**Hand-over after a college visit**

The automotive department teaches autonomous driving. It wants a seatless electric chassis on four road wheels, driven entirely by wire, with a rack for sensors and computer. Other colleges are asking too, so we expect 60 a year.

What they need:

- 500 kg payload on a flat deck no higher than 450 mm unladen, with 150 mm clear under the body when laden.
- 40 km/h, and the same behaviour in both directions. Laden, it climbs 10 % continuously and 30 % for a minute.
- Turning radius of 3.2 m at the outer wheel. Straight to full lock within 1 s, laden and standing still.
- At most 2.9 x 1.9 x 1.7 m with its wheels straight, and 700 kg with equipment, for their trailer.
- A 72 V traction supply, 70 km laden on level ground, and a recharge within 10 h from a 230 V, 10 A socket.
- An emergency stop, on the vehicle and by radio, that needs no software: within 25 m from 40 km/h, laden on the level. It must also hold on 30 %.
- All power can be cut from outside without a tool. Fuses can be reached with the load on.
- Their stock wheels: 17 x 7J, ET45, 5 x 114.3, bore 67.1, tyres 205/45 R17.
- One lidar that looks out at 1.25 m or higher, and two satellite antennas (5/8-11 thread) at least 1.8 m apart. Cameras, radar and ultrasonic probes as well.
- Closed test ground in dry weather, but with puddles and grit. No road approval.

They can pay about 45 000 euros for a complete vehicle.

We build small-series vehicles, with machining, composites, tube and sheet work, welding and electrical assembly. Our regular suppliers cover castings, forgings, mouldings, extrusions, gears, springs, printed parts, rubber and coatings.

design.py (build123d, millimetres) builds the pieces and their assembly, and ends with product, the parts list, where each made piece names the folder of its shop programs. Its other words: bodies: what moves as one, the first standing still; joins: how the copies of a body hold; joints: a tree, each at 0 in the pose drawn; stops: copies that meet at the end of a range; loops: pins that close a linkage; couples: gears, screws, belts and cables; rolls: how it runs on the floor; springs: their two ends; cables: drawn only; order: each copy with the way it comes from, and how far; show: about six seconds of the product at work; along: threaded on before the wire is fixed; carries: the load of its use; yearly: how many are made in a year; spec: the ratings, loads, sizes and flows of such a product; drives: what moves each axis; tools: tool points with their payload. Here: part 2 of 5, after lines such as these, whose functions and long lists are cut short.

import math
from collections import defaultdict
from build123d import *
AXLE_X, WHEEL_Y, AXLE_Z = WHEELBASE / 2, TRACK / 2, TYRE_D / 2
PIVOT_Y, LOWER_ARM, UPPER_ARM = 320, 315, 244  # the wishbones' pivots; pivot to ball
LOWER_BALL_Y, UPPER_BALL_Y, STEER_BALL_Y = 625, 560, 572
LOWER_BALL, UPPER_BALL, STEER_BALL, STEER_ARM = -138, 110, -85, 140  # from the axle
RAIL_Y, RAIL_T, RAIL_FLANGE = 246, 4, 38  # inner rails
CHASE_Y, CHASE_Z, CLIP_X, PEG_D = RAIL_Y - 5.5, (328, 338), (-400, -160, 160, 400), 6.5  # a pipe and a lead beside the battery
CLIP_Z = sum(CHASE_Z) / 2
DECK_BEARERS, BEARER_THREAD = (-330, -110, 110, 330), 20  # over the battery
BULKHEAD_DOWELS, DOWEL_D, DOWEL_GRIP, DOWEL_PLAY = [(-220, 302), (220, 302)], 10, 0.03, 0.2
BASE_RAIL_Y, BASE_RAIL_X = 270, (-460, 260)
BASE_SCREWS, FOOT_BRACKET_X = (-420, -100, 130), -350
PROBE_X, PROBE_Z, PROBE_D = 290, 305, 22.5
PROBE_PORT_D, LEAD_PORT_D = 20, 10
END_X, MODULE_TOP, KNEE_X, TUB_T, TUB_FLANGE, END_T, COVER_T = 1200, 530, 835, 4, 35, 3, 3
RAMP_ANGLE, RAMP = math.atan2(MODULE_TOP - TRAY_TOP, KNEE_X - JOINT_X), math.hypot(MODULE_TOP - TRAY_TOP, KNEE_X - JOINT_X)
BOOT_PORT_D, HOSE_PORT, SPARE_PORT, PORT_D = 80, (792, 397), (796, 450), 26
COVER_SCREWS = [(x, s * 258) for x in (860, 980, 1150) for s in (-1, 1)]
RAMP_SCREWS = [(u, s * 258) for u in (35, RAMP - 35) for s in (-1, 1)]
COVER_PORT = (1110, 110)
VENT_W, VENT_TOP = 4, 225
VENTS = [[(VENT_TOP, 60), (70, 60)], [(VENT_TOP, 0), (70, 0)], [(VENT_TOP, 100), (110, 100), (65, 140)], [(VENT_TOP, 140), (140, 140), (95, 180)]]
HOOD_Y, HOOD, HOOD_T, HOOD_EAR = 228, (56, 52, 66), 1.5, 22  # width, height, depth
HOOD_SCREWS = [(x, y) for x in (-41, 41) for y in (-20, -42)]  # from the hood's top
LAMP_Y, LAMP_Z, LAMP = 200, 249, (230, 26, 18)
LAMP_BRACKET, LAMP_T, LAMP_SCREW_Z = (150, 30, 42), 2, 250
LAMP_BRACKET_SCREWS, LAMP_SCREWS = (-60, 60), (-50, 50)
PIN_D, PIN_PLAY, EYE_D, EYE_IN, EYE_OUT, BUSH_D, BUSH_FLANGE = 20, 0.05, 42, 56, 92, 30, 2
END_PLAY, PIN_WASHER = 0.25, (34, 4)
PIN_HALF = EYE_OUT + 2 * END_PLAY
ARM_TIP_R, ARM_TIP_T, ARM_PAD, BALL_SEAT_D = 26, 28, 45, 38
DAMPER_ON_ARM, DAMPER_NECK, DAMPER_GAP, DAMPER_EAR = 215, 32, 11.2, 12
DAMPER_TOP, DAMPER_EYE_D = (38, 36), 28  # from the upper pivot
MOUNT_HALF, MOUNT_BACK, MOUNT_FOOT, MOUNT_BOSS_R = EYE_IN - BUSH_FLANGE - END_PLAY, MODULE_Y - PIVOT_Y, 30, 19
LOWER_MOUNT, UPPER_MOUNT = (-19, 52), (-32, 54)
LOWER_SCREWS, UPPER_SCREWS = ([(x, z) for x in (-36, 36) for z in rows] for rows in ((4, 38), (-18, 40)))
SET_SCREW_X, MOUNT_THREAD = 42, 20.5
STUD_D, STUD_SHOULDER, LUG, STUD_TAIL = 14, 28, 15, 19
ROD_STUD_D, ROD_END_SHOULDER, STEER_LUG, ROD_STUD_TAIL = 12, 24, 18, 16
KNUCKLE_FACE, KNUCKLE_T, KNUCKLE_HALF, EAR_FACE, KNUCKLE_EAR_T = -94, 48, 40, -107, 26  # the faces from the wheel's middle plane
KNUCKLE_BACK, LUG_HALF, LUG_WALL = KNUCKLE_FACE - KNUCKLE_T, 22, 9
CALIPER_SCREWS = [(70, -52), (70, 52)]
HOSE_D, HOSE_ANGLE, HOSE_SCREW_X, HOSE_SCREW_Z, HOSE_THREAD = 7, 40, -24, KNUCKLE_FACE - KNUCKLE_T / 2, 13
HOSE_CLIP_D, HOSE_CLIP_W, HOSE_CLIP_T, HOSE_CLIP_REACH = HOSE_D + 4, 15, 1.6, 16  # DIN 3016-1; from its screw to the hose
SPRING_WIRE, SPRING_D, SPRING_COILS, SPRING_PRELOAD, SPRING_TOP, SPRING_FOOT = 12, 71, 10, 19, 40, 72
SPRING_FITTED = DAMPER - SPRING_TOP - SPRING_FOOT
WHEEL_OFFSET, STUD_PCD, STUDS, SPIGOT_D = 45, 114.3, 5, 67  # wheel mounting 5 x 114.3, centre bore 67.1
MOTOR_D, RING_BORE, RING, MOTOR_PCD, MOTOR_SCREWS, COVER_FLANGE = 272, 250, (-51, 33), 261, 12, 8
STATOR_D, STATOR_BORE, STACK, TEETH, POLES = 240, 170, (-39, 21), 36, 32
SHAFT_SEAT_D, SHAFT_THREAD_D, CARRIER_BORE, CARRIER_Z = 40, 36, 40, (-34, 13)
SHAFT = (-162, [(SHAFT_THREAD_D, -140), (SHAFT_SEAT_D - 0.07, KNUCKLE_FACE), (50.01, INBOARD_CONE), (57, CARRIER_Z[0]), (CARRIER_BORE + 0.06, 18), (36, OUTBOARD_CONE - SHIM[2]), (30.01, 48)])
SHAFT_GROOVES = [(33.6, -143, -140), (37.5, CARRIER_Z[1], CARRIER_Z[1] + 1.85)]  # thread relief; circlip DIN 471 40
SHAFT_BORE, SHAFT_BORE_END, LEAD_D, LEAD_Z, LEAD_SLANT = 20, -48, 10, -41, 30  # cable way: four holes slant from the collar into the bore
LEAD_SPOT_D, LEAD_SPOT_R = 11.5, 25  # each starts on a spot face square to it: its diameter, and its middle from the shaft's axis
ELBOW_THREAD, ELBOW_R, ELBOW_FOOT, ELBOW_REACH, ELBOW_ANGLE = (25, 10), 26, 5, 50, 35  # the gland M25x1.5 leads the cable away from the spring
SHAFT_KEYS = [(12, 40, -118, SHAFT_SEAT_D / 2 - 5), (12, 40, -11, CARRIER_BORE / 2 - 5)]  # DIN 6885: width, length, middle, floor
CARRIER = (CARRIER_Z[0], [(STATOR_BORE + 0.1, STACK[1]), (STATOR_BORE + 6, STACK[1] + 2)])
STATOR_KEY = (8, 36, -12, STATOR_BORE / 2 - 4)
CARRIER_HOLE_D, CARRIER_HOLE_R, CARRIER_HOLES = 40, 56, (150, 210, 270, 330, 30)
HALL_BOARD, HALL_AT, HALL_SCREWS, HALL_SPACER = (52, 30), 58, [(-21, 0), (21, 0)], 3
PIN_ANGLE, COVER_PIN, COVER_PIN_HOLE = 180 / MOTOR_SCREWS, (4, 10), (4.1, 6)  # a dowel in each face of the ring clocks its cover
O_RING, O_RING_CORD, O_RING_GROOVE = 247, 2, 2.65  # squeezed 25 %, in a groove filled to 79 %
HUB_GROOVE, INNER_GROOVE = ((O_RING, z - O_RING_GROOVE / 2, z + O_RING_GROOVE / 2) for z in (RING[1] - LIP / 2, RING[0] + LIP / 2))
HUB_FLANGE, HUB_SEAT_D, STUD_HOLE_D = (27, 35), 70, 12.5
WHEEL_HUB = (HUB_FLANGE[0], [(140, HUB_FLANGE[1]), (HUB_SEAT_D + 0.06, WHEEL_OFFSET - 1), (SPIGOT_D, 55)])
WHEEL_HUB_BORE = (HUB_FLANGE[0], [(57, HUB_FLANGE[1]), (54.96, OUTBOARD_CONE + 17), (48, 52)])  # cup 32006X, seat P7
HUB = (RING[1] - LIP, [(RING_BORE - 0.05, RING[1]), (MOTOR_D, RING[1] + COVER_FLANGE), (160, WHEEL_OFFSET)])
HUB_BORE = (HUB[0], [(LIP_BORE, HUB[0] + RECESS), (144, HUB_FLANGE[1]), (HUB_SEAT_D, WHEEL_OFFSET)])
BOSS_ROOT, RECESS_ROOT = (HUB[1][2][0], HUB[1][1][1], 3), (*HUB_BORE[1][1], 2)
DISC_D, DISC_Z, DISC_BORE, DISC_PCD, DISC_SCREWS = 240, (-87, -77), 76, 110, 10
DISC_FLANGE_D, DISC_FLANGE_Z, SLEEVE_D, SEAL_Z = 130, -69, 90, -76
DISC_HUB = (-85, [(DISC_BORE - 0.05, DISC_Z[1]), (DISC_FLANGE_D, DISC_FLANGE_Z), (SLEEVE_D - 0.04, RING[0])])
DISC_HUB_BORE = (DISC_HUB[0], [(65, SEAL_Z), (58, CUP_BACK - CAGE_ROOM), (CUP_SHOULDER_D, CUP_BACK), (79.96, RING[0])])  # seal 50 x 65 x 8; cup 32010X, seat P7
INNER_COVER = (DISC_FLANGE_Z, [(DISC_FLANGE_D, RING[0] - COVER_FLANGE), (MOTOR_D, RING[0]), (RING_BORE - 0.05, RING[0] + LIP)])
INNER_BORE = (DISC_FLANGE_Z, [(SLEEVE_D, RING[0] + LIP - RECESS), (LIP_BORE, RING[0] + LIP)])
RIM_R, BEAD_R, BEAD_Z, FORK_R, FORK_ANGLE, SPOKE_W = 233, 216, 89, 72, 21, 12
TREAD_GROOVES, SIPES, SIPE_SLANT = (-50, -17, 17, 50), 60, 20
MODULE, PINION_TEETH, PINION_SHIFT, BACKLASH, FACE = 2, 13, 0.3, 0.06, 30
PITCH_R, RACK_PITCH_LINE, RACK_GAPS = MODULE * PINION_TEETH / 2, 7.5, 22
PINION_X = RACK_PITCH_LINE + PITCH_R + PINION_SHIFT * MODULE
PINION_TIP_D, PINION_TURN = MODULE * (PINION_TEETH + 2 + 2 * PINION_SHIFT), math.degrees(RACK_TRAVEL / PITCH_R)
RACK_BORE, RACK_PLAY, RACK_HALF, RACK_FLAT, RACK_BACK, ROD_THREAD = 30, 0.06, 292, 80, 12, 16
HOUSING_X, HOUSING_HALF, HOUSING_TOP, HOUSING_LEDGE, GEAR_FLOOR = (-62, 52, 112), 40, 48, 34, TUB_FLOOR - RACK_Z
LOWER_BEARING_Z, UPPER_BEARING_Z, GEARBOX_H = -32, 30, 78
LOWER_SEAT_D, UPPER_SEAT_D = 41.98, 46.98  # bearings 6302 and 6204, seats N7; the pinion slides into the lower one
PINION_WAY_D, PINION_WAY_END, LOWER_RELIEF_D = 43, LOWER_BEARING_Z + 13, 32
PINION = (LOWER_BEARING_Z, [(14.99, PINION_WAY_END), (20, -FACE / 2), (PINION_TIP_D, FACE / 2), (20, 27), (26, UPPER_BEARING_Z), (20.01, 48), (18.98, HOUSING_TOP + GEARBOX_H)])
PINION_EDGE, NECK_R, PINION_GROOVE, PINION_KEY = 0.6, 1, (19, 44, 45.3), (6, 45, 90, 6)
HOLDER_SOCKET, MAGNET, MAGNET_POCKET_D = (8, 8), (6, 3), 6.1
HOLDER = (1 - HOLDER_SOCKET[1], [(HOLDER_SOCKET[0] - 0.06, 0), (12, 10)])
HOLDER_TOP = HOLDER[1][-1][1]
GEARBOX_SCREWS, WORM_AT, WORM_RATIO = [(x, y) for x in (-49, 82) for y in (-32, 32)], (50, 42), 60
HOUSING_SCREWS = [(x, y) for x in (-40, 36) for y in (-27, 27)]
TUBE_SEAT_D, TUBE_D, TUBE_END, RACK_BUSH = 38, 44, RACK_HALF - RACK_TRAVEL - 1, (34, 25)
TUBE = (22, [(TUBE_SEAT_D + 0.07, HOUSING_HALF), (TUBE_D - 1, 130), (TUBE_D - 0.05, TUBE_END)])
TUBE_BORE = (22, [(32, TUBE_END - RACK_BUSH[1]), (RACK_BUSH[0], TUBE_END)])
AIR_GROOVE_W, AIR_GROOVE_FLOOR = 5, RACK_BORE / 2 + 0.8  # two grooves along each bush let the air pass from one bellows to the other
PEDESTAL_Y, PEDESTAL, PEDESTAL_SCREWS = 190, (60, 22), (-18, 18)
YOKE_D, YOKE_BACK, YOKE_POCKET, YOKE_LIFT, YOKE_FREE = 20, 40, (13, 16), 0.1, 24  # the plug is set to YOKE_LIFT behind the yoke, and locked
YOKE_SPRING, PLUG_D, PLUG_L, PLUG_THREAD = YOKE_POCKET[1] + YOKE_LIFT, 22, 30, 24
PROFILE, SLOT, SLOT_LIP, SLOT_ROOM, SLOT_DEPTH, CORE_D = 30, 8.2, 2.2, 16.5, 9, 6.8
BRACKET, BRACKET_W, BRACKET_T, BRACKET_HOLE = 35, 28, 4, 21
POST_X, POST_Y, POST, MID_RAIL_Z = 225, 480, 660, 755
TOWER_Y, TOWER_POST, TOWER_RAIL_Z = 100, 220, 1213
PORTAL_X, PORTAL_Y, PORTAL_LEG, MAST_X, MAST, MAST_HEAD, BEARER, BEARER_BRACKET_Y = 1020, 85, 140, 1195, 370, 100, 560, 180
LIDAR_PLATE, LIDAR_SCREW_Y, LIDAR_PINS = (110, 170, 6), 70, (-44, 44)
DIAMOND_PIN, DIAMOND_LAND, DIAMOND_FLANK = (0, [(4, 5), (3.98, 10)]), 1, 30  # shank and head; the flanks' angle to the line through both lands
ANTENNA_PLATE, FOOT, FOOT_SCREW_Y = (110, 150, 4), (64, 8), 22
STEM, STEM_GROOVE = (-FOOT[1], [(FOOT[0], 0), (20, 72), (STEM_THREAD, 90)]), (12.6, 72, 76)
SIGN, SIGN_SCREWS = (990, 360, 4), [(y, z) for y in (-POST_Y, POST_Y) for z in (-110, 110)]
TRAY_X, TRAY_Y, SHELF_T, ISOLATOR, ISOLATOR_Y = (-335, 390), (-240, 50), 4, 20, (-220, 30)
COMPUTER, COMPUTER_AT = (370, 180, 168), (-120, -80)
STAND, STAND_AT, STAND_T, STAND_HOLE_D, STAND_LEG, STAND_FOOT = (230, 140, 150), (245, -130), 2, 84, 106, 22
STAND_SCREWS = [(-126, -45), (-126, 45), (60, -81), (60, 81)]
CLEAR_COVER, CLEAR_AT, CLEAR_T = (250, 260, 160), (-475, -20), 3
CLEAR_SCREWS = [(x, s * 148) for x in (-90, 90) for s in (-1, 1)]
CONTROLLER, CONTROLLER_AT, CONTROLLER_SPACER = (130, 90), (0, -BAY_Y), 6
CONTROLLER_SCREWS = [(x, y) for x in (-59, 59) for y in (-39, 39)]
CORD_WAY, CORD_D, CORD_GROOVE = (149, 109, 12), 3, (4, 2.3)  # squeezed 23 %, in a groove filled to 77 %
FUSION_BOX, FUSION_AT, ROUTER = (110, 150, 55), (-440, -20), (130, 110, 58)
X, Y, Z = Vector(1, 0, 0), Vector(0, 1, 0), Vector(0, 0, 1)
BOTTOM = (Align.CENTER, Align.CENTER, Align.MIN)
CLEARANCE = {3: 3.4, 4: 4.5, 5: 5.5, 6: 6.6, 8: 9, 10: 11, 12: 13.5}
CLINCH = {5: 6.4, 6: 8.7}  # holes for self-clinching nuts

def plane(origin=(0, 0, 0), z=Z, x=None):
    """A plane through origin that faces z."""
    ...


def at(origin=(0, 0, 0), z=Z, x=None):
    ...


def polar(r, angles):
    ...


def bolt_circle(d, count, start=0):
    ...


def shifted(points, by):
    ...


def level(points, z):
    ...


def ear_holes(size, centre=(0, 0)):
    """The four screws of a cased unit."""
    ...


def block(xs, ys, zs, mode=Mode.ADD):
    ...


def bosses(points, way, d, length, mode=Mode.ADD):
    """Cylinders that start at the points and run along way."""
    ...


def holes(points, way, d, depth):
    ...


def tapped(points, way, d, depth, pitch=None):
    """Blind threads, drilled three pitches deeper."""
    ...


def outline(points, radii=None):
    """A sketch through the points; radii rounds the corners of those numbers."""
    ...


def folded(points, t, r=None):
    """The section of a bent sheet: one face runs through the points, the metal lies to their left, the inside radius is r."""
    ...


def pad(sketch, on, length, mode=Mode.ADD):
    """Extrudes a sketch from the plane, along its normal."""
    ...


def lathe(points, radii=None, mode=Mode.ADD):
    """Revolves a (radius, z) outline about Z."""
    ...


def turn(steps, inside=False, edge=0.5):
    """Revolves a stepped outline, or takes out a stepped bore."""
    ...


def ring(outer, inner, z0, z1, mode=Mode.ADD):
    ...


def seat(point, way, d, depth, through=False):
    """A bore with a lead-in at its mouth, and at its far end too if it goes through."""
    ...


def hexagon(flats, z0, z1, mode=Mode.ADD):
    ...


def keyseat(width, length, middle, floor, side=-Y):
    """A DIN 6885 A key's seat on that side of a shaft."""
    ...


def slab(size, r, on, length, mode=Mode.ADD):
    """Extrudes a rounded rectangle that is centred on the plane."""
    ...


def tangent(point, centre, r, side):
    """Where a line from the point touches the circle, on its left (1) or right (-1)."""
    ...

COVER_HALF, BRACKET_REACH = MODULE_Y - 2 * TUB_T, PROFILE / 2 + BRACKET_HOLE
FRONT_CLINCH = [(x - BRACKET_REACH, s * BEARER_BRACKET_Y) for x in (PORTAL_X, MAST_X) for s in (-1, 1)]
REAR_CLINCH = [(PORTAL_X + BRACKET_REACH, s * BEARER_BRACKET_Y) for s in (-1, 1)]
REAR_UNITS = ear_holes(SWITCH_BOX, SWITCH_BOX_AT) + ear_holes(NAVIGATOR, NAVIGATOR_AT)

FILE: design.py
def top_cover(m6, m5):
    with BuildPart() as cover:
        with BuildSketch():
            with Locations(((KNEE_X + END_X) / 2, 0)):
                RectangleRounded(END_X - KNEE_X, 2 * COVER_HALF, 3)
        extrude(amount=COVER_T)
        holes(level(COVER_SCREWS, 0), Z, CLEARANCE[5], COVER_T)
        holes([(*COVER_PORT, 0)], Z, PORT_D, COVER_T)
        for points, d in ((m6, CLINCH[6]), (m5, CLINCH[5])):
            if points:
                holes(level(points, 0), Z, d, COVER_T)
    return cover.part


def make_front_cover():
    return top_cover(FRONT_CLINCH, [])


def make_rear_cover():
    return top_cover(REAR_CLINCH, REAR_UNITS)


def make_ramp_cover():
    """x runs up the ramp."""
    with BuildPart() as cover:
        with BuildSketch():
            with Locations((RAMP / 2 + 2, 0)):
                RectangleRounded(RAMP - 4, 2 * COVER_HALF, 3)
            for vent in VENTS:
                for s in (-1, 1) if vent[0][1] else (1,):
                    for (u0, y0), (u1, y1) in zip(vent, vent[1:]):
                        SlotCenterPoint(((u0 + u1) / 2, s * (y0 + y1) / 2), (u1, s * y1), VENT_W, mode=Mode.SUBTRACT)
        extrude(amount=COVER_T)
        holes(level(RAMP_SCREWS, 0), Z, CLEARANCE[5], COVER_T)
    return cover.part


HOOD_NUT, HOOD_PROBE = MAST_X + BRACKET_REACH - END_X, -28


def make_probe_hood():
    """Top at y = 0, ears on z = 0, the probe in its face."""
    (width, height, depth), t = HOOD, HOOD_T
    with BuildPart() as hood:
        pad(folded([(width / 2, -height), (width / 2, 0), (-width / 2, 0), (-width / 2, -height)], t), Plane.XY.offset(3 * t), depth - 5 * t - 1)
        pad(folded([(-height, -depth), (0, -depth), (0, 3 * t - depth + 1)], t), plane((width / 2 - 2 * t - 1, 0, 0), -X, Y), width - 4 * t - 2)
        ear = folded([(width / 2 - t, 4 * t), (width / 2 - t, 0), (width / 2 + HOOD_EAR, 0)], t)
        for on in (plane((0, -8, 0), -Y, X), plane((0, -height, 0), Y, -X)):
            pad(ear, on, height - 8)
        holes(level(HOOD_SCREWS, 0), Z, CLEARANCE[5], t)
        holes([(0, HOOD_PROBE, depth)], -Z, PROBE_D, t)
        holes([(0, 0, HOOD_NUT)], -Y, CLINCH[6], t)
    return hood.part


LAMP_SHELF, LAMP_OUT = LAMP_Z + LAMP[1] / 2 + LAMP_T, 33


def make_lamp_bracket():
    """Its shelf's top is y = 0, its back lies on z = 0."""
    length, height, depth = LAMP_BRACKET
    with BuildPart() as bracket:
        pad(folded([(depth, 0), (0, 0), (0, -height)], LAMP_T), plane((length / 2, 0, 0), -X, Z), length)
        holes([(u, LAMP_SCREW_Z - LAMP_SHELF, 0) for u in LAMP_BRACKET_SCREWS], Z, CLEARANCE[5], LAMP_T)
        holes([(0, LAMP_SCREW_Z - LAMP_SHELF, 0)], Z, LEAD_PORT_D + 6, LAMP_T)
        holes([(u, 0, LAMP_OUT) for u in LAMP_SCREWS], -Y, CLEARANCE[5], LAMP_T)
    return bracket.part


# ================================================================ Suspension

def wishbone_plan(length, neck):
    """Seen from above: x along the pivot, y toward the ball."""
    if neck:
        flank = [(EYE_OUT, 30), (DAMPER_NECK, DAMPER_ON_ARM - 16), (DAMPER_NECK, DAMPER_ON_ARM + 16)]
        window = [(EYE_IN, 45), (32, 140), (DAMPER_GAP, DAMPER_ON_ARM - 28), (DAMPER_GAP, DAMPER_ON_ARM + 24)]
    else:
        flank, window = [(EYE_OUT, 30)], [(EYE_IN, 45), (41, 115), (12, length - 55)]
    half = [(EYE_OUT, -EYE_D / 2), *flank, tangent(flank[-1], (0, length), ARM_TIP_R, -1)]
    cut = [(EYE_IN, -EYE_D), *window]
    both = lambda side: side + [(-x, y) for x, y in reversed(side)]
    with BuildSketch() as plan:
        add(outline(both(half), {2: 40, 7: 40} if neck else None))
        with Locations((0, length)):
            Circle(ARM_TIP_R)
        add(outline(both(cut), {len(cut) - 1: 8, len(cut): 8}), mode=Mode.SUBTRACT)
    return plan.sketch


def wishbone(length, neck):
    taper = [(0, EYE_D / 2), (length - ARM_PAD, ARM_TIP_T / 2), (length + ARM_TIP_R + 1, ARM_TIP_T / 2)]
    with BuildPart() as arm:
        with BuildSketch(Plane.YZ):
            with BuildLine():
                Polyline(*taper, *((y, -z) for y, z in reversed(taper)))
                ThreePointArc((0, -EYE_D / 2), (-EYE_D / 2, 0), (0, EYE_D / 2))
            make_face()
        extrude(amount=EYE_OUT, both=True)
        pad(wishbone_plan(length, neck), Plane.XY.offset(-EYE_D), 2 * EYE_D, Mode.INTERSECT)
        for s in (-1, 1):
            seat((s * EYE_OUT, 0, 0), -s * X, BUSH_D, EYE_OUT - EYE_IN)
        seat((0, length, -ARM_TIP_T / 2), Z, BALL_SEAT_D, ARM_TIP_T, through=True)
        if neck:
            holes([(-DAMPER_NECK, DAMPER_ON_ARM, 0)], X, 10.1, 2 * DAMPER_NECK)
    return arm.part


def make_lower_arm():
    return wishbone(LOWER_ARM, neck=True)


def make_upper_arm():
    return wishbone(UPPER_ARM, neck=False)


def mount_profile(span):
    """Across the pivot: y outward, z up."""
    front = MOUNT_BACK + MOUNT_FOOT
    lower = [(front, span[0]), tangent((front, span[0]), (0, 0), MOUNT_BOSS_R, -1)] if span[0] < -MOUNT_BOSS_R else [(0, span[0])]
    with BuildSketch() as profile:
        Polygon((MOUNT_BACK, span[0]), *lower, tangent((front, span[1]), (0, 0), MOUNT_BOSS_R, 1), (front, span[1]), (MOUNT_BACK, span[1]), align=None)
        Circle(MOUNT_BOSS_R)
    return profile.sketch


def mount_holes(screws):
    seat((-MOUNT_HALF, 0, 0), X, PIN_D, 2 * MOUNT_HALF, through=True)
    tapped([(x, MOUNT_BACK, z) for x, z in screws], Y, 10, MOUNT_THREAD)
    holes([(SET_SCREW_X, MOUNT_BOSS_R, 0)], -Y, 6, MOUNT_BOSS_R)


def make_lower_mount():
    with BuildPart() as mount:
        pad(mount_profile(LOWER_MOUNT), Plane.YZ.offset(-MOUNT_HALF), 2 * MOUNT_HALF)
        mount_holes(LOWER_SCREWS)
    return mount.part


def make_upper_mount():
    """With two ears for the damper's upper eye."""
    half, r = DAMPER_GAP + DAMPER_EAR, UPPER_MOUNT[1] - DAMPER_TOP[1]
    with BuildPart() as mount:
        pad(mount_profile(UPPER_MOUNT), Plane.YZ.offset(-MOUNT_HALF), 2 * MOUNT_HALF)
        with BuildSketch(Plane.YZ):
            apex = [v * MOUNT_BOSS_R / (MOUNT_BOSS_R - r) for v in DAMPER_TOP]
            flank = tangent(apex, (0, 0), MOUNT_BOSS_R, 1), tangent(apex, DAMPER_TOP, r, 1)
            Polygon((MOUNT_BACK, 0), *flank, (DAMPER_TOP[0], UPPER_MOUNT[1]), (MOUNT_BACK, UPPER_MOUNT[1]), align=None)
            with Locations(DAMPER_TOP):
                Circle(r)
        extrude(amount=half, both=True)
        block((-DAMPER_GAP, DAMPER_GAP), (MOUNT_BOSS_R + 1, 70), (-10, 70), Mode.SUBTRACT)
        holes([(-half, *DAMPER_TOP)], X, 10.1, 2 * half)
        mount_holes(UPPER_SCREWS)
    return mount.part


PIN, PIN_THREAD = (-PIN_HALF, [(PIN_D - PIN_PLAY, PIN_HALF)]), 19


def make_pivot_pin():
    with BuildPart() as pin:
        turn(PIN, edge=1)
        for s in (-1, 1):
            tapped([(0, 0, s * PIN_HALF)], -s * Z, 10, PIN_THREAD)
    return pin.part


WASHER = [(PIN_WASHER[0] / 2, 0), (PIN_WASHER[0] / 2, PIN_WASHER[1] - 1), (PIN_WASHER[0] / 2 - 1, PIN_WASHER[1])]


def make_pin_washer():
    with BuildPart() as washer:
        lathe([(0, 0), *WASHER, (0, PIN_WASHER[1])])
        holes([(0, 0, 0)], Z, CLEARANCE[10], PIN_WASHER[1])
    return washer.part


KNUCKLE_FOOT, KNUCKLE_HEAD, STEER_FOOT = LOWER_BALL + STUD_SHOULDER, UPPER_BALL - STUD_SHOULDER, STEER_BALL + ROD_END_SHOULDER
LOWER_STUD_Z, UPPER_STUD_Z, ROD_STUD_Z = (y - WHEEL_Y for y in (LOWER_BALL_Y, UPPER_BALL_Y, STEER_BALL_Y))
KNUCKLE_WINDOWS = [(42, KNUCKLE_FOOT + LUG, -52), (44, 32, 58)]  # width, from, to
KNUCKLE_KEYWAY, CARRIER_KEYWAY = SHAFT_SEAT_D / 2 + 3.3, CARRIER_BORE / 2 + 3.3
KNUCKLE_HEEL, HEEL_Z, LUG_END = -85, LOWER_STUD_Z - STUD_D / 2 - LUG_WALL, UPPER_STUD_Z - STUD_D / 2 - LUG_WALL
ROD_EYE_R, ARM_ROOT, ARM_ROOT_Y = ROD_STUD_D / 2 + LUG_WALL, -56, (-70, -28)


def knuckle_side(arm=False, ears=False):
    """Seen along the axle, without its windows. Each corner is (x, y, radius)."""
    half, tip, top = KNUCKLE_HALF, -STEER_ARM - ROD_EYE_R, STEER_FOOT + STEER_LUG
    ear = [(56, 39, 8), (83, 39, 12), (83, 65, 12), (half, 65, 8)]
    corners = [(-half, KNUCKLE_HEEL, 14), (-LUG_HALF, KNUCKLE_FOOT, 10), (LUG_HALF, KNUCKLE_FOOT, 10), (half, KNUCKLE_HEEL, 14),
               *([(x, -y, r) for x, y, r in ear[::-1]] + ear) * ears, (half, KNUCKLE_HEAD, 8), (-half, KNUCKLE_HEAD, 8),
               *[(-half, ARM_ROOT_Y[1], 8), (-100, top, 12), (tip, top, 0), (tip, STEER_FOOT, 0), (-100, STEER_FOOT, 12), (-half, ARM_ROOT_Y[0], 8)] * arm]
    return outline([corner[:2] for corner in corners], {k: r for k, (_, _, r) in enumerate(corners) if r})


def knuckle_windows():
    with BuildSketch() as windows:
        for width, low, high in KNUCKLE_WINDOWS:
            with Locations((0, (low + high) / 2)):
                RectangleRounded(width, high - low, 8)
    return windows.sketch


def steering_arm_plan():
    """Seen from above, as (x, z): it slants inboard to its eye, so that the inner wheel steers further than the outer."""
    eye, roots = (-STEER_ARM, ROD_STUD_Z), ((ARM_ROOT, EAR_FACE), (ARM_ROOT - 10, KNUCKLE_BACK))
    flanks = [roots[0], tangent(roots[0], eye, ROD_EYE_R, -1), tangent(roots[1], eye, ROD_EYE_R, 1), roots[1]]
    with BuildSketch() as plan:
        add(outline([(-KNUCKLE_HALF, EAR_FACE), *flanks, (-KNUCKLE_HALF, KNUCKLE_BACK)], {1: 20, 4: 20}))
        with Locations(eye):
            Circle(ROD_EYE_R)
    return plan.sketch


def make_right_knuckle():
    """In the motor's frame: z outward, y up, x toward the caliper."""
    with BuildPart() as knuckle:
        pad(knuckle_side(arm=True), Plane.XY.offset(LUG_END), EAR_FACE - LUG_END)
        pad(steering_arm_plan(), Plane.XZ.offset(-KNUCKLE_HEAD), KNUCKLE_HEAD - KNUCKLE_FOOT, Mode.INTERSECT)
        pad(knuckle_side(), Plane.XY.offset(KNUCKLE_BACK), KNUCKLE_T)
        pad(knuckle_side(ears=True), Plane.XY.offset(EAR_FACE - KNUCKLE_EAR_T), KNUCKLE_EAR_T)
        block((-LUG_HALF, LUG_HALF), (KNUCKLE_HEAD - LUG, KNUCKLE_HEAD), (LUG_END, KNUCKLE_BACK))
        fillet(knuckle.faces().sort_by(Axis.Z)[0].edges().filter_by(Axis.Y), 14)
        block((-KNUCKLE_HALF, KNUCKLE_HALF), (KNUCKLE_FOOT, KNUCKLE_HEEL), (KNUCKLE_BACK, HEEL_Z), Mode.SUBTRACT)  # room for the lower arm in droop
        pad(knuckle_windows(), Plane.XY.offset(KNUCKLE_BACK), KNUCKLE_T, Mode.SUBTRACT)
        seat((0, 0, KNUCKLE_BACK), Z, SHAFT_SEAT_D, KNUCKLE_T, through=True)
        block((-SHAFT_KEYS[0][0] / 2, SHAFT_KEYS[0][0] / 2), (-KNUCKLE_KEYWAY, 0), (KNUCKLE_BACK, KNUCKLE_FACE), Mode.SUBTRACT)
        holes(level(CALIPER_SCREWS, EAR_FACE), -Z, CLEARANCE[10], KNUCKLE_EAR_T)
        holes([(0, KNUCKLE_FOOT, LOWER_STUD_Z), (0, KNUCKLE_HEAD - LUG, UPPER_STUD_Z)], Y, STUD_D, LUG)  # for ball studs with a straight shank and a collar
        holes([(-STEER_ARM, STEER_FOOT, ROD_STUD_Z)], Y, ROD_STUD_D, STEER_LUG)
        tapped([(HOSE_SCREW_X, KNUCKLE_HEAD, HOSE_SCREW_Z)], -Y, 6, HOSE_THREAD)
    return knuckle.part


def make_left_knuckle():
    with BuildPart() as knuckle:
        add(make_right_knuckle())
        mirror(about=Plane.YZ, mode=Mode.REPLACE)
    return knuckle.part


def make_coil_spring():
    with BuildPart() as spring:
        ring(SPRING_D, SPRING_D - 2 * SPRING_WIRE, 0, SPRING_FITTED)
    return spring.part


# ================================================================ Hub motor

def lead_way(way, r):
    """The point at radius r on the axis of the slanted hole that comes out of the shaft's collar toward way."""
    return way * r + Z * (LEAD_Z - (SHAFT[1][3][0] / 2 - r) * math.tan(math.radians(LEAD_SLANT)))


ELBOW_TAPPED = ELBOW_THREAD[1] + 2.5
LEAD_SPOTS, LEAD_HOLES = ([(lead_way(way, outer), lead_way(way, inner) - lead_way(way, outer)) for way in (X, Y, -X, -Y)] for outer, inner in ((32, LEAD_SPOT_R), (LEAD_SPOT_R, 5)))


def make_motor_shaft():
    with BuildPart() as shaft:
        turn(SHAFT, edge=1)
        for d, z0, z1 in SHAFT_GROOVES:
            ring(50, d, z0, z1, Mode.SUBTRACT)
        holes([(0, 0, SHAFT[0])], Z, SHAFT_BORE, SHAFT_BORE_END - SHAFT[0])
        tapped([(0, 0, SHAFT[0])], Z, ELBOW_THREAD[0], ELBOW_TAPPED, 1.5)
        for mouth, along in LEAD_SPOTS:
            holes([mouth], along, LEAD_SPOT_D, along.length)
        for mouth, along in LEAD_HOLES:
            holes([mouth], along, LEAD_D, along.length)
        for key in SHAFT_KEYS:
            keyseat(*key)
    return shaft.part


CARRIER_SEAT, HALL_THREAD = (CARRIER_Z[0], [(CARRIER_BORE, CARRIER_Z[1]), (STATOR_BORE - 16, CARRIER[1][-1][1])]), 7  # dished to clear the studs' heads


def make_stator_carrier():
    with BuildPart() as carrier:
        turn(CARRIER, edge=1)
        turn(CARRIER_SEAT, inside=True, edge=1)
        block((-SHAFT_KEYS[1][0] / 2, SHAFT_KEYS[1][0] / 2), (-CARRIER_KEYWAY, 0), CARRIER_Z, Mode.SUBTRACT)
        keyseat(*STATOR_KEY, Y)
        holes(level(polar(CARRIER_HOLE_R, CARRIER_HOLES), CARRIER_Z[0]), Z, CARRIER_HOLE_D, CARRIER_Z[1] - CARRIER_Z[0])
        tapped(level(shifted(HALL_SCREWS, (0, HALL_AT)), CARRIER_Z[0]), Z, 3, HALL_THREAD)
    return carrier.part


RING_OUTSIDE, RING_INSIDE = (RING[0], [(MOTOR_D, RING[1])]), (RING[0], [(RING_BORE, RING[1])])
MOTOR_BOLTS, WHEEL_STUDS, DISC_BOLTS = bolt_circle(MOTOR_PCD, MOTOR_SCREWS), bolt_circle(STUD_PCD, STUDS), bolt_circle(DISC_PCD, DISC_SCREWS)
COVER_PINS = polar(MOTOR_PCD / 2, [PIN_ANGLE])


def make_rotor_ring():
    """The magnets' back iron, and the motor's drum."""
    with BuildPart() as drum:
        turn(RING_OUTSIDE)
        turn(RING_INSIDE, inside=True)
        holes(level(MOTOR_BOLTS, RING[0]), Z, CLEARANCE[5], RING[1] - RING[0])
        for z, way in zip(RING, (Z, -Z)):
            holes(level(COVER_PINS, z), way, COVER_PIN[0] - DOWEL_GRIP, COVER_PIN_HOLE[1])
            holes(level(COVER_PINS, z), way, COVER_PIN[0] - 0.2, COVER_PIN_HOLE[1] + 1)
    return drum.part


def make_hub_cover():
    with BuildPart() as cover:
        turn(HUB)
        turn(HUB_BORE, inside=True)
        for d, z, r in (BOSS_ROOT, RECESS_ROOT):
            fillet(cover.edges().filter_by(GeomType.CIRCLE).filter_by(lambda e: math.dist((2 * e.radius, e.arc_center.Z), (d, z)) < 0.01), r)
        ring(RING_BORE, *HUB_GROOVE, Mode.SUBTRACT)
        holes(level(MOTOR_BOLTS, RING[1]), Z, CLEARANCE[5], COVER_FLANGE)
        holes(level(COVER_PINS, RING[1]), Z, *COVER_PIN_HOLE)
        holes(level(WHEEL_STUDS, HUB_FLANGE[1]), Z, STUD_HOLE_D, WHEEL_OFFSET - HUB_FLANGE[1])
    return cover.part


def make_wheel_hub():
    """The studs' heads bear on its flange, and their nuts clamp the cover between it and the wheel."""
    with BuildPart() as hub:
        turn(WHEEL_HUB)
        turn(WHEEL_HUB_BORE, inside="blind")
        holes(level(WHEEL_STUDS, HUB_FLANGE[0]), Z, STUD_HOLE_D, HUB_FLANGE[1] - HUB_FLANGE[0])
    return hub.part


def make_disc_hub():
    with BuildPart() as hub:
        turn(DISC_HUB)
        turn(DISC_HUB_BORE, inside=True)
        holes(level(DISC_BOLTS, DISC_Z[1]), Z, CLEARANCE[8], DISC_FLANGE_Z - DISC_Z[1])
    return hub.part


DISC_THREAD = 14


def make_inner_cover():
    with BuildPart() as cover:
        turn(INNER_COVER)
        turn(INNER_BORE, inside=True)
        ring(RING_BORE, *INNER_GROOVE, Mode.SUBTRACT)
        holes(level(MOTOR_BOLTS, RING[0]), -Z, 5, COVER_FLANGE)
        holes(level(COVER_PINS, RING[0]), -Z, *COVER_PIN_HOLE)
        tapped(level(DISC_BOLTS, DISC_FLANGE_Z), Z, 8, DISC_THREAD)
    return cover.part


def circuit_board(size, screws):
    with BuildPart() as board:
        with BuildSketch():
            RectangleRounded(*size, 2)
            with Locations(screws):
                Circle(1.6, mode=Mode.SUBTRACT)
        extrude(amount=1.6)
    return board.part


def make_hall_board():
    return circuit_board(HALL_BOARD, HALL_SCREWS)


def make_controller_board():
    return circuit_board(CONTROLLER, CONTROLLER_SCREWS)


# ================================================================ Steering gear

PRESSURE = math.radians(20)
RACK_TIP, RACK_PITCH = RACK_PITCH_LINE + MODULE, math.pi * MODULE
RACK_OUTSIDE = (-RACK_HALF, [(RACK_BORE - RACK_PLAY, RACK_HALF)])


def make_rack():
    """Along z, teeth toward +x."""
    root = RACK_PITCH_LINE - 1.25 * MODULE
    half = lambda x: (RACK_PITCH / 2 + BACKLASH) / 2 + (x - RACK_PITCH_LINE) * math.tan(PRESSURE)
    with BuildPart() as rack:
        turn(RACK_OUTSIDE, edge=1)
        for flat in ((RACK_TIP, RACK_BORE), (-RACK_BACK, -RACK_BORE)):
            block(flat, (-RACK_BORE, RACK_BORE), (-RACK_FLAT, RACK_FLAT), Mode.SUBTRACT)
        with BuildSketch(Plane.XZ):
            with GridLocations(0, RACK_PITCH, 1, RACK_GAPS):
                Polygon((root, -half(root)), (RACK_TIP, -half(RACK_TIP)), (RACK_TIP, half(RACK_TIP)), (root, half(root)), align=None)
        extrude(amount=RACK_BORE, both=True, mode=Mode.SUBTRACT)
        for s in (-1, 1):
            tapped([(0, 0, s * RACK_HALF)], -s * Z, 14, ROD_THREAD + 3, 1.5)
    return rack.part

def pinion_gap():
    """The gap between the tooth on +x and the next."""
    base, root, tip = PITCH_R * math.cos(PRESSURE), PITCH_R - (1.25 - PINION_SHIFT) * MODULE, PINION_TIP_D / 2 + 0.3
    involute = lambda r: math.tan(a := math.acos(min(base / r, 1))) - a
    thickness = RACK_PITCH / 2 + 2 * PINION_SHIFT * MODULE * math.tan(PRESSURE) - BACKLASH
    angle = lambda r: math.degrees(thickness / 2 / PITCH_R + involute(PITCH_R) - involute(r))
    radii = [base + (tip - base) * k / 5 for k in range(6)]
    flanks = [[polar(r, [way(angle(r))])[0] for r in (root, *radii)] for way in (lambda a: a, lambda a: 360 / PINION_TEETH - a)]
    with BuildSketch() as gap:
        with BuildLine():
            for flank in flanks:
                Spline(*flank[1:])
            Polyline(flanks[0][1], flanks[0][0], flanks[1][0], flanks[1][1])
            ThreePointArc(flanks[0][-1], polar(tip, [180 / PINION_TEETH])[0], flanks[1][-1])
        make_face()
    return gap.sketch


def make_pinion():
    gap = pinion_gap()
    with BuildPart() as pinion:
        turn(PINION, edge=PINION_EDGE)
        neck, collar = PINION[1][3]
        fillet(pinion.edges().filter_by(GeomType.CIRCLE).filter_by(lambda e: abs(e.radius - neck / 2) < 0.01 and FACE / 2 - 0.01 < e.arc_center.Z < collar + 0.01), NECK_R)
        ring(26, *PINION_GROOVE, Mode.SUBTRACT)  # circlip DIN 471 20
        with BuildSketch(Plane.XY.offset(-FACE / 2)):
            with PolarLocations(0, PINION_TEETH):
                add(gap)
        extrude(amount=FACE, mode=Mode.SUBTRACT)
        keyseat(*PINION_KEY)
        holes([(0, 0, HOUSING_TOP + GEARBOX_H)], -Z, *HOLDER_SOCKET)
    return pinion.part


def make_magnet_holder():
    with BuildPart() as holder:
        turn(HOLDER)
        holes([(0, 0, HOLDER_TOP)], -Z, MAGNET_POCKET_D, MAGNET[1])
    return holder.part


def make_pinion_housing():
    back, front, ledge = HOUSING_X
    with BuildPart() as housing:
        profile = [(back, GEAR_FLOOR), (front, GEAR_FLOOR), (front, HOUSING_LEDGE), (ledge, HOUSING_LEDGE), (ledge, HOUSING_TOP), (back, HOUSING_TOP)]
        pad(outline(profile, {2: 12}), Plane.XZ.offset(-HOUSING_HALF), 2 * HOUSING_HALF)
        seat((0, -HOUSING_HALF, 0), Y, TUBE_SEAT_D, 2 * HOUSING_HALF, through=True)
        seat((PINION_X, 0, HOUSING_TOP), -Z, UPPER_SEAT_D, HOUSING_TOP - UPPER_BEARING_Z)
        holes([(PINION_X, 0, HOUSING_TOP)], -Z, PINION_WAY_D, HOUSING_TOP - PINION_WAY_END)
        holes([(PINION_X, 0, HOUSING_TOP)], -Z, LOWER_SEAT_D, HOUSING_TOP - LOWER_BEARING_Z)
        holes([(PINION_X, 0, HOUSING_TOP)], -Z, LOWER_RELIEF_D, HOUSING_TOP - LOWER_BEARING_Z + 2)
        holes([(back, 0, 0)], X, YOKE_D, -back)
        tapped([(back, 0, 0)], X, PLUG_D, PLUG_THREAD, 1.5)
        screws = level(shifted(GEARBOX_SCREWS, (PINION_X, 0)), HOUSING_TOP)
        tapped(screws[:2], -Z, 6, 12)
        holes(screws[2:], -Z, 6, HOUSING_TOP - HOUSING_LEDGE)
        tapped(level(HOUSING_SCREWS, GEAR_FLOOR), Z, 8, 15)
    return housing.part


def make_rack_tube():
    with BuildPart() as tube:
        turn(TUBE)
        turn(TUBE_BORE, inside=True)
    return tube.part


BUSH_OUTSIDE, BUSH_INSIDE = (0, [(RACK_BUSH[0] + 0.06, RACK_BUSH[1])]), (0, [(RACK_BORE + 0.04, RACK_BUSH[1])])  # the bore closes to size when it is pressed in


def make_rack_bush():
    with BuildPart() as bush:
        turn(BUSH_OUTSIDE)
        turn(BUSH_INSIDE, inside=True)
        block((-AIR_GROOVE_FLOOR, AIR_GROOVE_FLOOR), (-AIR_GROOVE_W / 2, AIR_GROOVE_W / 2), (0, RACK_BUSH[1]), Mode.SUBTRACT)
    return bush.part


def make_rack_pedestal():
    """The tube's bore along z; y up."""
    width, t = PEDESTAL
    with BuildPart() as pedestal:
        with BuildSketch():
            Circle(width / 2)
            Rectangle(width, -GEAR_FLOOR, align=(Align.CENTER, Align.MAX))
        extrude(amount=t / 2, both=True)
        seat((0, 0, -t / 2), Z, TUBE_D, t, through=True)
        tapped([(x, GEAR_FLOOR, 0) for x in PEDESTAL_SCREWS], Y, 8, 15)
    return pedestal.part


YOKE = (-YOKE_BACK, [(YOKE_D - 0.08, -RACK_BACK)])


def make_yoke():
    """It bears on the rack's flat back: that presses the teeth into mesh and keeps the rack from rolling.
    Under load it lands on the plug, which takes the teeth's 2.5 kN of spreading force."""
    with BuildPart() as yoke:
        turn(YOKE)
        holes([(0, 0, -YOKE_BACK)], Z, *YOKE_POCKET)
    return yoke.part


YOKE_SPRING_D, YOKE_WIRE = 12, 1.6


def make_yoke_spring():
    with BuildPart() as spring:
        ring(YOKE_SPRING_D, YOKE_SPRING_D - 2 * YOKE_WIRE, 0, YOKE_SPRING)
    return spring.part


# ================================================================ Rack and stands

def profile_points():
    """The outline of the slotted profile, anticlockwise."""
    h, lip = PROFILE / 2, PROFILE / 2 - SLOT_LIP
    half = [(h, h - 1.5), (h, SLOT / 2), (lip, SLOT / 2), (lip, SLOT_ROOM / 2), (lip - 2.5, SLOT_ROOM / 2), (h - SLOT_DEPTH, 4)]
    face = [(x, -y) for x, y in half] + half[::-1]
    return [p for k in range(4) for p in [((x, y), (-y, x), (-x, -y), (y, -x))[k] for x, y in face]]


def make_rail(length, screws=()):
    """A length of profile along z; screws are counterbored from +y into the floor of the slot."""
    with BuildPart() as rail:
        pad(outline(profile_points()), Plane.XY, length)
        holes([(0, 0, 0)], Z, CORE_D, length)
        if screws:
            holes([(0, PROFILE / 2, z) for z in screws], -Y, CLEARANCE[6], PROFILE)
            holes([(0, PROFILE / 2, z) for z in screws], -Y, 11, SLOT_DEPTH)
    return rail.part


RAILS = {"Sill rail": 2 * POST_Y + PROFILE, "Rack post": POST, "Cross rail": 2 * POST_Y - PROFILE, "Side rail": 2 * POST_X - PROFILE,
         "Tower post": TOWER_POST, "Tower head": 2 * TOWER_Y + PROFILE, "Tower rung": 2 * TOWER_Y - PROFILE,
         "Bearer": BEARER, "Portal leg": PORTAL_LEG, "Portal head": 2 * PORTAL_Y + PROFILE, "Mast tie": MAST_X - PORTAL_X - PROFILE, "Mast": MAST, "Mast head": MAST_HEAD,
         "Base rail": BASE_RAIL_X[1] - BASE_RAIL_X[0], "Deck bearer": 2 * RAIL_Y}
BASE_RAIL_HOLES = [x - BASE_RAIL_X[0] for x in BASE_SCREWS]


def make_base_rail():
    return make_rail(RAILS["Base rail"], BASE_RAIL_HOLES)


def make_deck_bearer():
    """Its core is tapped M8 at both ends."""
    length = RAILS["Deck bearer"]
    with BuildPart() as bearer:
        add(make_rail(length))
        holes([(0, 0, 0), (0, 0, length - BEARER_THREAD)], Z, 8, BEARER_THREAD)
    return bearer.part


def make_lidar_plate():
    with BuildPart() as plate:
        with BuildSketch():
            RectangleRounded(*LIDAR_PLATE[:2], 12)
        extrude(amount=LIDAR_PLATE[2])
        holes([(0, s * LIDAR_SCREW_Y, 0) for s in (-1, 1)], Z, CLEARANCE[6], LIDAR_PLATE[2])
        holes([(x, 0, 0) for x in LIDAR_PINS], Z, 4 - DOWEL_GRIP, LIDAR_PLATE[2])
        with Locations(at(z=-Z)):
            CounterSinkHole(CLEARANCE[6] / 2, 13.5 / 2, LIDAR_PLATE[2], 90)
    return plate.part


def make_antenna_plate():
    with BuildPart() as plate:
        with BuildSketch():
            RectangleRounded(*ANTENNA_PLATE[:2], 5)
        extrude(amount=ANTENNA_PLATE[2])
        holes([(0, s * FOOT_SCREW_Y, 0) for s in (-1, 1)], Z, CLEARANCE[6], ANTENNA_PLATE[2])
    return plate.part


def make_antenna_stem():
    with BuildPart() as stem:
        turn(STEM, edge=1)
        ring(20, *STEM_GROOVE, Mode.SUBTRACT)
        holes([(0, s * FOOT_SCREW_Y, 0) for s in (-1, 1)], -Z, CLEARANCE[6], FOOT[1])
    return stem.part


def make_sign_panel():
    with BuildPart() as panel:
        with BuildSketch():
            RectangleRounded(*SIGN[:2], 4)
        extrude(amount=SIGN[2])
        holes(level(SIGN_SCREWS, 0), Z, 8, SIGN[2])
    return panel.part


ISOLATORS = [(e * POST_X, y) for e in (-1, 1) for y in ISOLATOR_Y]
SHELF_NUTS = ear_holes(COMPUTER, COMPUTER_AT) + shifted(STAND_SCREWS, STAND_AT)


def make_computer_shelf():
    with BuildPart() as shelf:
        with BuildSketch():
            with Locations((sum(TRAY_X) / 2, sum(TRAY_Y) / 2)):
                RectangleRounded(TRAY_X[1] - TRAY_X[0], TRAY_Y[1] - TRAY_Y[0], 10)
        extrude(amount=SHELF_T)
        holes(level(ISOLATORS, 0), Z, CLEARANCE[6], SHELF_T)
        holes(level(SHELF_NUTS, 0), Z, CLINCH[5], SHELF_T)
    return shelf.part


STAND_HOLE_Z, STAND_LEG_X = 82, (STAND[0] - STAND_LEG) / 2
STAND_RINGS = [(Vector(-STAND[0] / 2, 0, STAND_HOLE_Z), -X), *((Vector(STAND_LEG_X, s * STAND[1] / 2, STAND_HOLE_Z), s * Y) for s in (-1, 1))]
ROUTER_AT = (-20, 0)


def make_router_stand():
    """A table on three legs, each with a round cable hole."""
    (length, width, height), t = STAND, STAND_T
    leg = folded([(-3 * t, height), (0, height), (0, t), (STAND_FOOT, t)][::-1], t)
    with BuildPart() as stand:
        block((2 * t - length / 2, length / 2), (2 * t - width / 2, width / 2 - 2 * t), (height - t, height))
        for (centre, out), span in zip(STAND_RINGS, (width - 4 * t - 4, STAND_LEG, STAND_LEG)):
            along = out.cross(Z)
            pad(leg, plane(Vector(centre.X, centre.Y, 0) - along * span / 2, along, out), span)
            holes([centre], -out, STAND_HOLE_D, t)
        holes(level(STAND_SCREWS, 0), Z, CLEARANCE[5], t)
        holes(level(ear_holes(ROUTER, ROUTER_AT), height), -Z, CLINCH[5], t)
    return stand.part


def make_clear_cover():
    """Over the deck's cable port and the fusion box; open at both ends."""
    (length, width, height), t = CLEAR_COVER, CLEAR_T
    line = [(-width / 2 - 30, 0), (t - width / 2, 0), (t - width / 2, height - t), (width / 2 - t, height - t), (width / 2 - t, 0), (width / 2 + 30, 0)]
    with BuildPart() as cover:
        pad(folded(line, t, 2 * t), Plane.YZ.offset(-length / 2), length)
        holes(level(CLEAR_SCREWS, 0), Z, 6.6, t)
    return cover.part


# ================================================================ Standard parts

CAP_HEAD = {3: 5.5, 4: 7, 5: 8.5, 6: 10, 8: 13, 10: 16, 12: 18}
BUTTON_HEAD = {5: (9.5, 2.75), 6: (10.5, 3.3), 8: (14, 4.4), 10: (17.5, 5.5)}
KEY = {3: 2.5, 4: 3, 5: 4, 6: 5, 8: 6, 10: 8, 12: 10}


def shank(d, length):
    tip = min(0.6, 0.12 * d)
    return [(0, -length), (d / 2 - tip, -length), (d / 2, tip - length)]


def make_cap_screw(d, length):
    with BuildPart() as screw:
        r = CAP_HEAD[d] / 2
        lathe([*shank(d, length), (d / 2, 0), (r, 0), (r, 0.9 * d), (r - 0.09 * d, d), (0, d)])
        hexagon(KEY[d], 0.45 * d, d, Mode.SUBTRACT)
    return screw.part


def make_button_screw(d, length):
    with BuildPart() as screw:
        r, high = BUTTON_HEAD[d][0] / 2, BUTTON_HEAD[d][1]
        lathe([*shank(d, length), (d / 2, 0), (r, 0), (r, 0.15 * high), (0.8 * r, 0.6 * high), (0.45 * r, high), (0, high)])
        hexagon(KEY[d] * 0.75, 0.4 * high, high, Mode.SUBTRACT)
    return screw.part


def make_sunk_screw(d, length):
    with BuildPart() as screw:
        lathe([*shank(d, length), (d / 2, -0.62 * d), (1.12 * d, 0), (0, 0)])
        hexagon(KEY[d] * 0.8, -0.4 * d, 0, Mode.SUBTRACT)
    return screw.part


def make_set_screw(d, length):
    with BuildPart() as screw:
        lathe([*shank(d, length), (d / 2, 0), (0, 0)])
        hexagon(min(d / 2, 10), -0.65 * d, 0, Mode.SUBTRACT)
    return screw.part


def make_clinch_stud(d, length):
    with BuildPart() as stud:
        lathe([(r, -z) for r, z in [*shank(d, length), (d / 2, 0), (0, 0)]][::-1])
    return stud.part


def make_nut(d, flats, high, collar=0):
    with BuildPart() as nut:
        hexagon(flats, 0, high)
        if collar:
            bosses([(0, 0, high)], Z, 0.93 * flats, collar)
        holes([(0, 0, 0)], Z, d, high + collar)
    return nut.part


def make_ring(outer, inner, high):
    """Washers, spacers, bearing rings and seals."""
    with BuildPart() as part:
        turn((0, [(outer, high)]), edge=0.3 if high > 6 else 0)
        turn((0, [(inner, high)]), inside=True, edge=0.5 if high > 6 else 0)
    return part.part


BEARINGS = {"6302": (15, 23.7, 33.7, 42, 13), "6204": (20, 28.5, 38.5, 47, 14)}


def make_inner_race(name):
    bore, shoulder, rim, _, width = BEARINGS[name]
    with BuildPart() as race:
        add(make_ring(shoulder, bore, width))
        with Locations((0, 0, width / 2)):
            Torus((shoulder + rim) / 4, 0.34 * (rim - shoulder) + 0.02, mode=Mode.SUBTRACT)
    return race.part


def make_outer_race(name):
    """With its balls and seals, which stand 0.3 back from the faces."""
    _, shoulder, rim, d, width = BEARINGS[name]
    with BuildPart() as race:
        lathe([(shoulder / 2 + 0.03, 0.3), (rim / 2, 0.3), (rim / 2, 0), (d / 2 - 0.5, 0), (d / 2, 0.5), (d / 2, width - 0.5), (d / 2 - 0.5, width),
               (rim / 2, width), (rim / 2, width - 0.3), (shoulder / 2 + 0.03, width - 0.3)])
        with Locations((0, 0, width / 2)):
            Torus((shoulder + rim) / 4, 0.34 * (rim - shoulder))
    return race.part


TAPERS = {"32010X": (50, 80, 20, 15.5, 77, 68.3), "32006X": (30, 55, 17, 13, 52.6, 45.2)}  # bore, outside, width, the cup's width, the ends of its raceway


def make_bearing_cone(name):
    """With its rollers and cage; its large face is z = 0."""
    bore, _, width, cup, wide, narrow = TAPERS[name]
    r, rollers = bore / 2, lambda z: ((wide + (narrow - wide) * (z - width + cup) / cup) / 2 - 0.012, z)
    with BuildPart() as cone:
        lathe([(r, 1), (r + 1, 0), (r + 6, 0), rollers(width - cup), rollers(width - 1.5), (r + 3, width - 1.5), (r + 3, width), (r + 0.3, width), (r, width - 0.3)])
    return cone.part


def make_bearing_cup(name):
    _, d, width, cup, wide, narrow = TAPERS[name]
    with BuildPart() as race:
        lathe([(wide / 2, width - cup), (d / 2 - 0.3, width - cup), (d / 2, width - cup + 0.3), (d / 2, width - 1), (d / 2 - 1, width), (narrow / 2, width)])
    return race.part


def make_circlip(groove, outer, t):
    with BuildPart() as clip:
        ring(outer, groove, 0, t)
        block((0, outer), (-1.5, 1.5), (0, t), Mode.SUBTRACT)
    return clip.part


def make_clinch_nut(d, shank_d, body_d, high):
    with BuildPart() as nut:
        lathe([(d / 2, -0.9), (shank_d / 2, -0.9), (shank_d / 2, 0), (body_d / 2, 0), (body_d / 2, high), (d / 2, high)])
    return nut.part


def make_dowel(d, length):
    with BuildPart() as dowel:
        turn((0, [(d, length)]), edge=d / 10)
    return dowel.part


def make_diamond_pin():
    """Its head is relieved to two lands, which face +y and -y."""
    (d, shank_end), (head_d, length) = DIAMOND_PIN[1]
    slope = math.tan(math.radians(DIAMOND_FLANK))
    waist = (DIAMOND_LAND + slope * math.sqrt(head_d ** 2 - DIAMOND_LAND ** 2)) / 2
    with BuildPart() as pin:
        turn(DIAMOND_PIN, edge=d / 10)
        with BuildSketch(Plane.XY.offset(shank_end)):
            Circle(d)
            Polygon((waist, 0), (0, waist / slope), (-waist, 0), (0, -waist / slope), align=None, mode=Mode.SUBTRACT)
        extrude(amount=length - shank_end, mode=Mode.SUBTRACT)
    return pin.part


def make_key(width, high, length):
    with BuildPart() as key:
        with BuildSketch():
            SlotOverall(length, width)
        extrude(amount=high)
    return key.part


def make_magnet():
    with BuildPart() as magnet:
        Cylinder(MAGNET[0] / 2, MAGNET[1], align=BOTTOM)
    return magnet.part


def make_grommet(hole, t, bore=None):
    """The sheet lies from z = -t to 0. A membrane that closes round its cable is drawn as the widest hole."""
    r, inside, lip = hole / 2, hole / 2 - min(3, hole / 4) if bore is None else bore / 2, min(4, hole / 4)
    with BuildPart() as grommet:
        lathe([(inside, -t - 3), (r, -t - 3), (r + 1, -t - 1), (r + 1, -t), (r, -t), (r, 0), (r + lip, 0), (r + lip, 1.5), (r + lip / 2, 3), (inside, 3)])
    return grommet.part


def make_edge_trim(port, t):
    """It lines a cable port; the plate lies from z = -t to 0."""
    with BuildPart() as trim:
        for by, z, high in ((4, 0, 1.5), (0, -t, t), (1.2, -t - 1.5, 1.5)):
            slab([v + 2 * by for v in port], port[2] + by, Plane.XY.offset(z), high)
        slab([v - 3 for v in port], port[2] - 1.5, Plane.XY.offset(-t - 1.5), t + 3, Mode.SUBTRACT)
    return trim.part


def make_pipe_clip():
    """For two lines along x; its split peg points to -z, and its barb springs out behind the rail."""
    with BuildPart() as clip:
        block((-6, 6), (-10, 10), (0, 9))
        r, back = PEG_D / 2, -RAIL_T - 0.3
        lathe([(0, -10), (r - 1, -10), (r + 0.6, back - 0.5), (r + 0.6, back), (r - 0.1, back), (r - 0.1, 0), (0, 0)])
        block((-1, 1), (-5, 5), (-10, 0), Mode.SUBTRACT)
        for z in CHASE_Z:
            holes([(-6, z - CLIP_Z, RAIL_Y - CHASE_Y)], X, 5, 12)
            block((-6, 6), (z - CLIP_Z - 1.7, z - CLIP_Z + 1.7), (RAIL_Y - CHASE_Y, 9), Mode.SUBTRACT)
    return clip.part


def make_hose_clip():
    """About its screw, with the hose along y. Band and rubber lining are drawn as one."""
    eye = [(HOSE_CLIP_REACH, -HOSE_CLIP_W / 2, HOSE_CLIP_D / 2)]
    with BuildPart() as clip:
        bosses([(0, 0, 0)], Z, HOSE_CLIP_W, HOSE_CLIP_T)
        block((0, HOSE_CLIP_REACH), (-HOSE_CLIP_W / 2, HOSE_CLIP_W / 2), (0, HOSE_CLIP_T))
        bosses(eye, Y, HOSE_CLIP_D, HOSE_CLIP_W)
        holes(eye, Y, HOSE_D, HOSE_CLIP_W)
        holes([(0, 0, 0)], Z, 6.4, HOSE_CLIP_T)
    return clip.part


LEAD_OFF, SECOND_LEAD = 22, 6  # how far leads run from a post's axis, each way


def make_cable_tie(off):
    """Round a post and the leads at its corner; its head is left out."""
    h = PROFILE / 2
    with BuildSketch() as bundle:
        Polygon((-h, -h), (h, -h), tangent((h, -h), (off, off), 2, -1), tangent((-h, h), (off, off), 2, 1), (-h, h), align=None)
        with Locations((off, off)):
            Circle(2)
    with BuildPart() as tie:
        with BuildSketch():
            add(bundle.sketch)
            offset(amount=1.2)
            add(bundle.sketch, mode=Mode.SUBTRACT)
        extrude(amount=4.8)
    return tie.part


TERMINAL_END = Vector(19, 0, 2.5)


def make_ring_terminal():
    with BuildPart() as terminal:
        bosses([(0, 0, 0)], Z, 10, 1)
        block((0, 12), (-2, 2), (0, 1))
        bosses([TERMINAL_END], -X, 4.9, 10)
        holes([(0, 0, 0)], Z, 5.3, 1)
    return terminal.part


def make_o_ring():
    with BuildPart() as seal:
        Torus((O_RING + O_RING_CORD) / 2, O_RING_CORD / 2)
    return seal.part


def make_sealing_cord():
    with BuildSketch() as way:
        RectangleRounded(*CORD_WAY)
    with BuildPart() as cord:
        with BuildSketch(plane((CORD_WAY[0] / 2, 0, 0), Y)):
            Circle(CORD_D / 2)
        sweep(path=way.sketch.wire())
    return cord.part


def make_slot_nut():
    """z = 0 is the profile's face, x runs along the slot. Its sprung ball bears on the slot's floor, and keeps it where it is put."""
    half = [(3.9, -0.7), (3.9, -SLOT_LIP), (7.8, -SLOT_LIP), (7.8, -4.4), (5.4, -6.8)]
    with BuildPart() as nut:
        pad(outline(half + [(-y, z) for y, z in reversed(half)]), Plane.YZ.offset(-8), 16)
        with Locations((5.6, 0, 2 - SLOT_DEPTH)):
            Sphere(2)
        holes([(0, 0, 0)], -Z, 6, 8)
    return nut.part


def make_corner_bracket():
    """Its legs run along x and y."""
    side, t = BRACKET, BRACKET_T
    with BuildPart() as bracket:
        pad(outline([(0, 0), (side, 0), (side, t + 1), (t + 1, side), (0, side)]), Plane.XY.offset(-BRACKET_W / 2), BRACKET_W)
        block((t, side), (t, side), (3 - BRACKET_W / 2, BRACKET_W / 2 - 3), Mode.SUBTRACT)
        middle = (BRACKET_HOLE + PROFILE / 2) / 2
        with BuildSketch(plane((middle, 0, 0), Y, X), plane((0, middle, 0), X, Y)):
            SlotCenterToCenter(BRACKET_HOLE - PROFILE / 2, CLEARANCE[6])
        extrude(amount=t, mode=Mode.SUBTRACT)
    return bracket.part


# ================================================================ Bought running gear

def make_tyre():
    half = [(BEAD_R, 72), (BEAD_R, BEAD_Z), (RIM_R + 0.5, BEAD_Z), (RIM_R + 1.5, 99), (264, 103), (301, 96), (306, 66)]
    grooves = [p for z in reversed(TREAD_GROOVES[2:]) for p in ((AXLE_Z - z / 40, z + 4), (AXLE_Z - 7, z + 3), (AXLE_Z - 7, z - 3), (AXLE_Z - (z - 17) / 40, z - 4))]
    lining = [(296, 78), (262, 96), (RIM_R + 4, 83)]
    mirrored = lambda side: [(r, -z) for r, z in reversed(side)]
    outside = half + grooves
    section = outside + mirrored(outside) + mirrored(lining) + lining
    last = 2 * len(outside) - 1
    with BuildPart() as tyre:
        lathe(section, {4: 90, 5: 22, last - 4: 90, last - 5: 22})
        with BuildSketch(Plane.XY.offset(58), plane((0, 0, -58), -Z)):
            with PolarLocations(AXLE_Z, SIPES):
                Rectangle(24, 2.6)
        extrude(amount=45, mode=Mode.SUBTRACT)
        with PolarLocations(AXLE_Z, SIPES, 180 / SIPES):
            Box(10, 1.2, 2 * TREAD_GROOVES[-1] / math.cos(math.radians(SIPE_SLANT)), rotation=(SIPE_SLANT, 0, 0), mode=Mode.SUBTRACT)
    return tyre.part
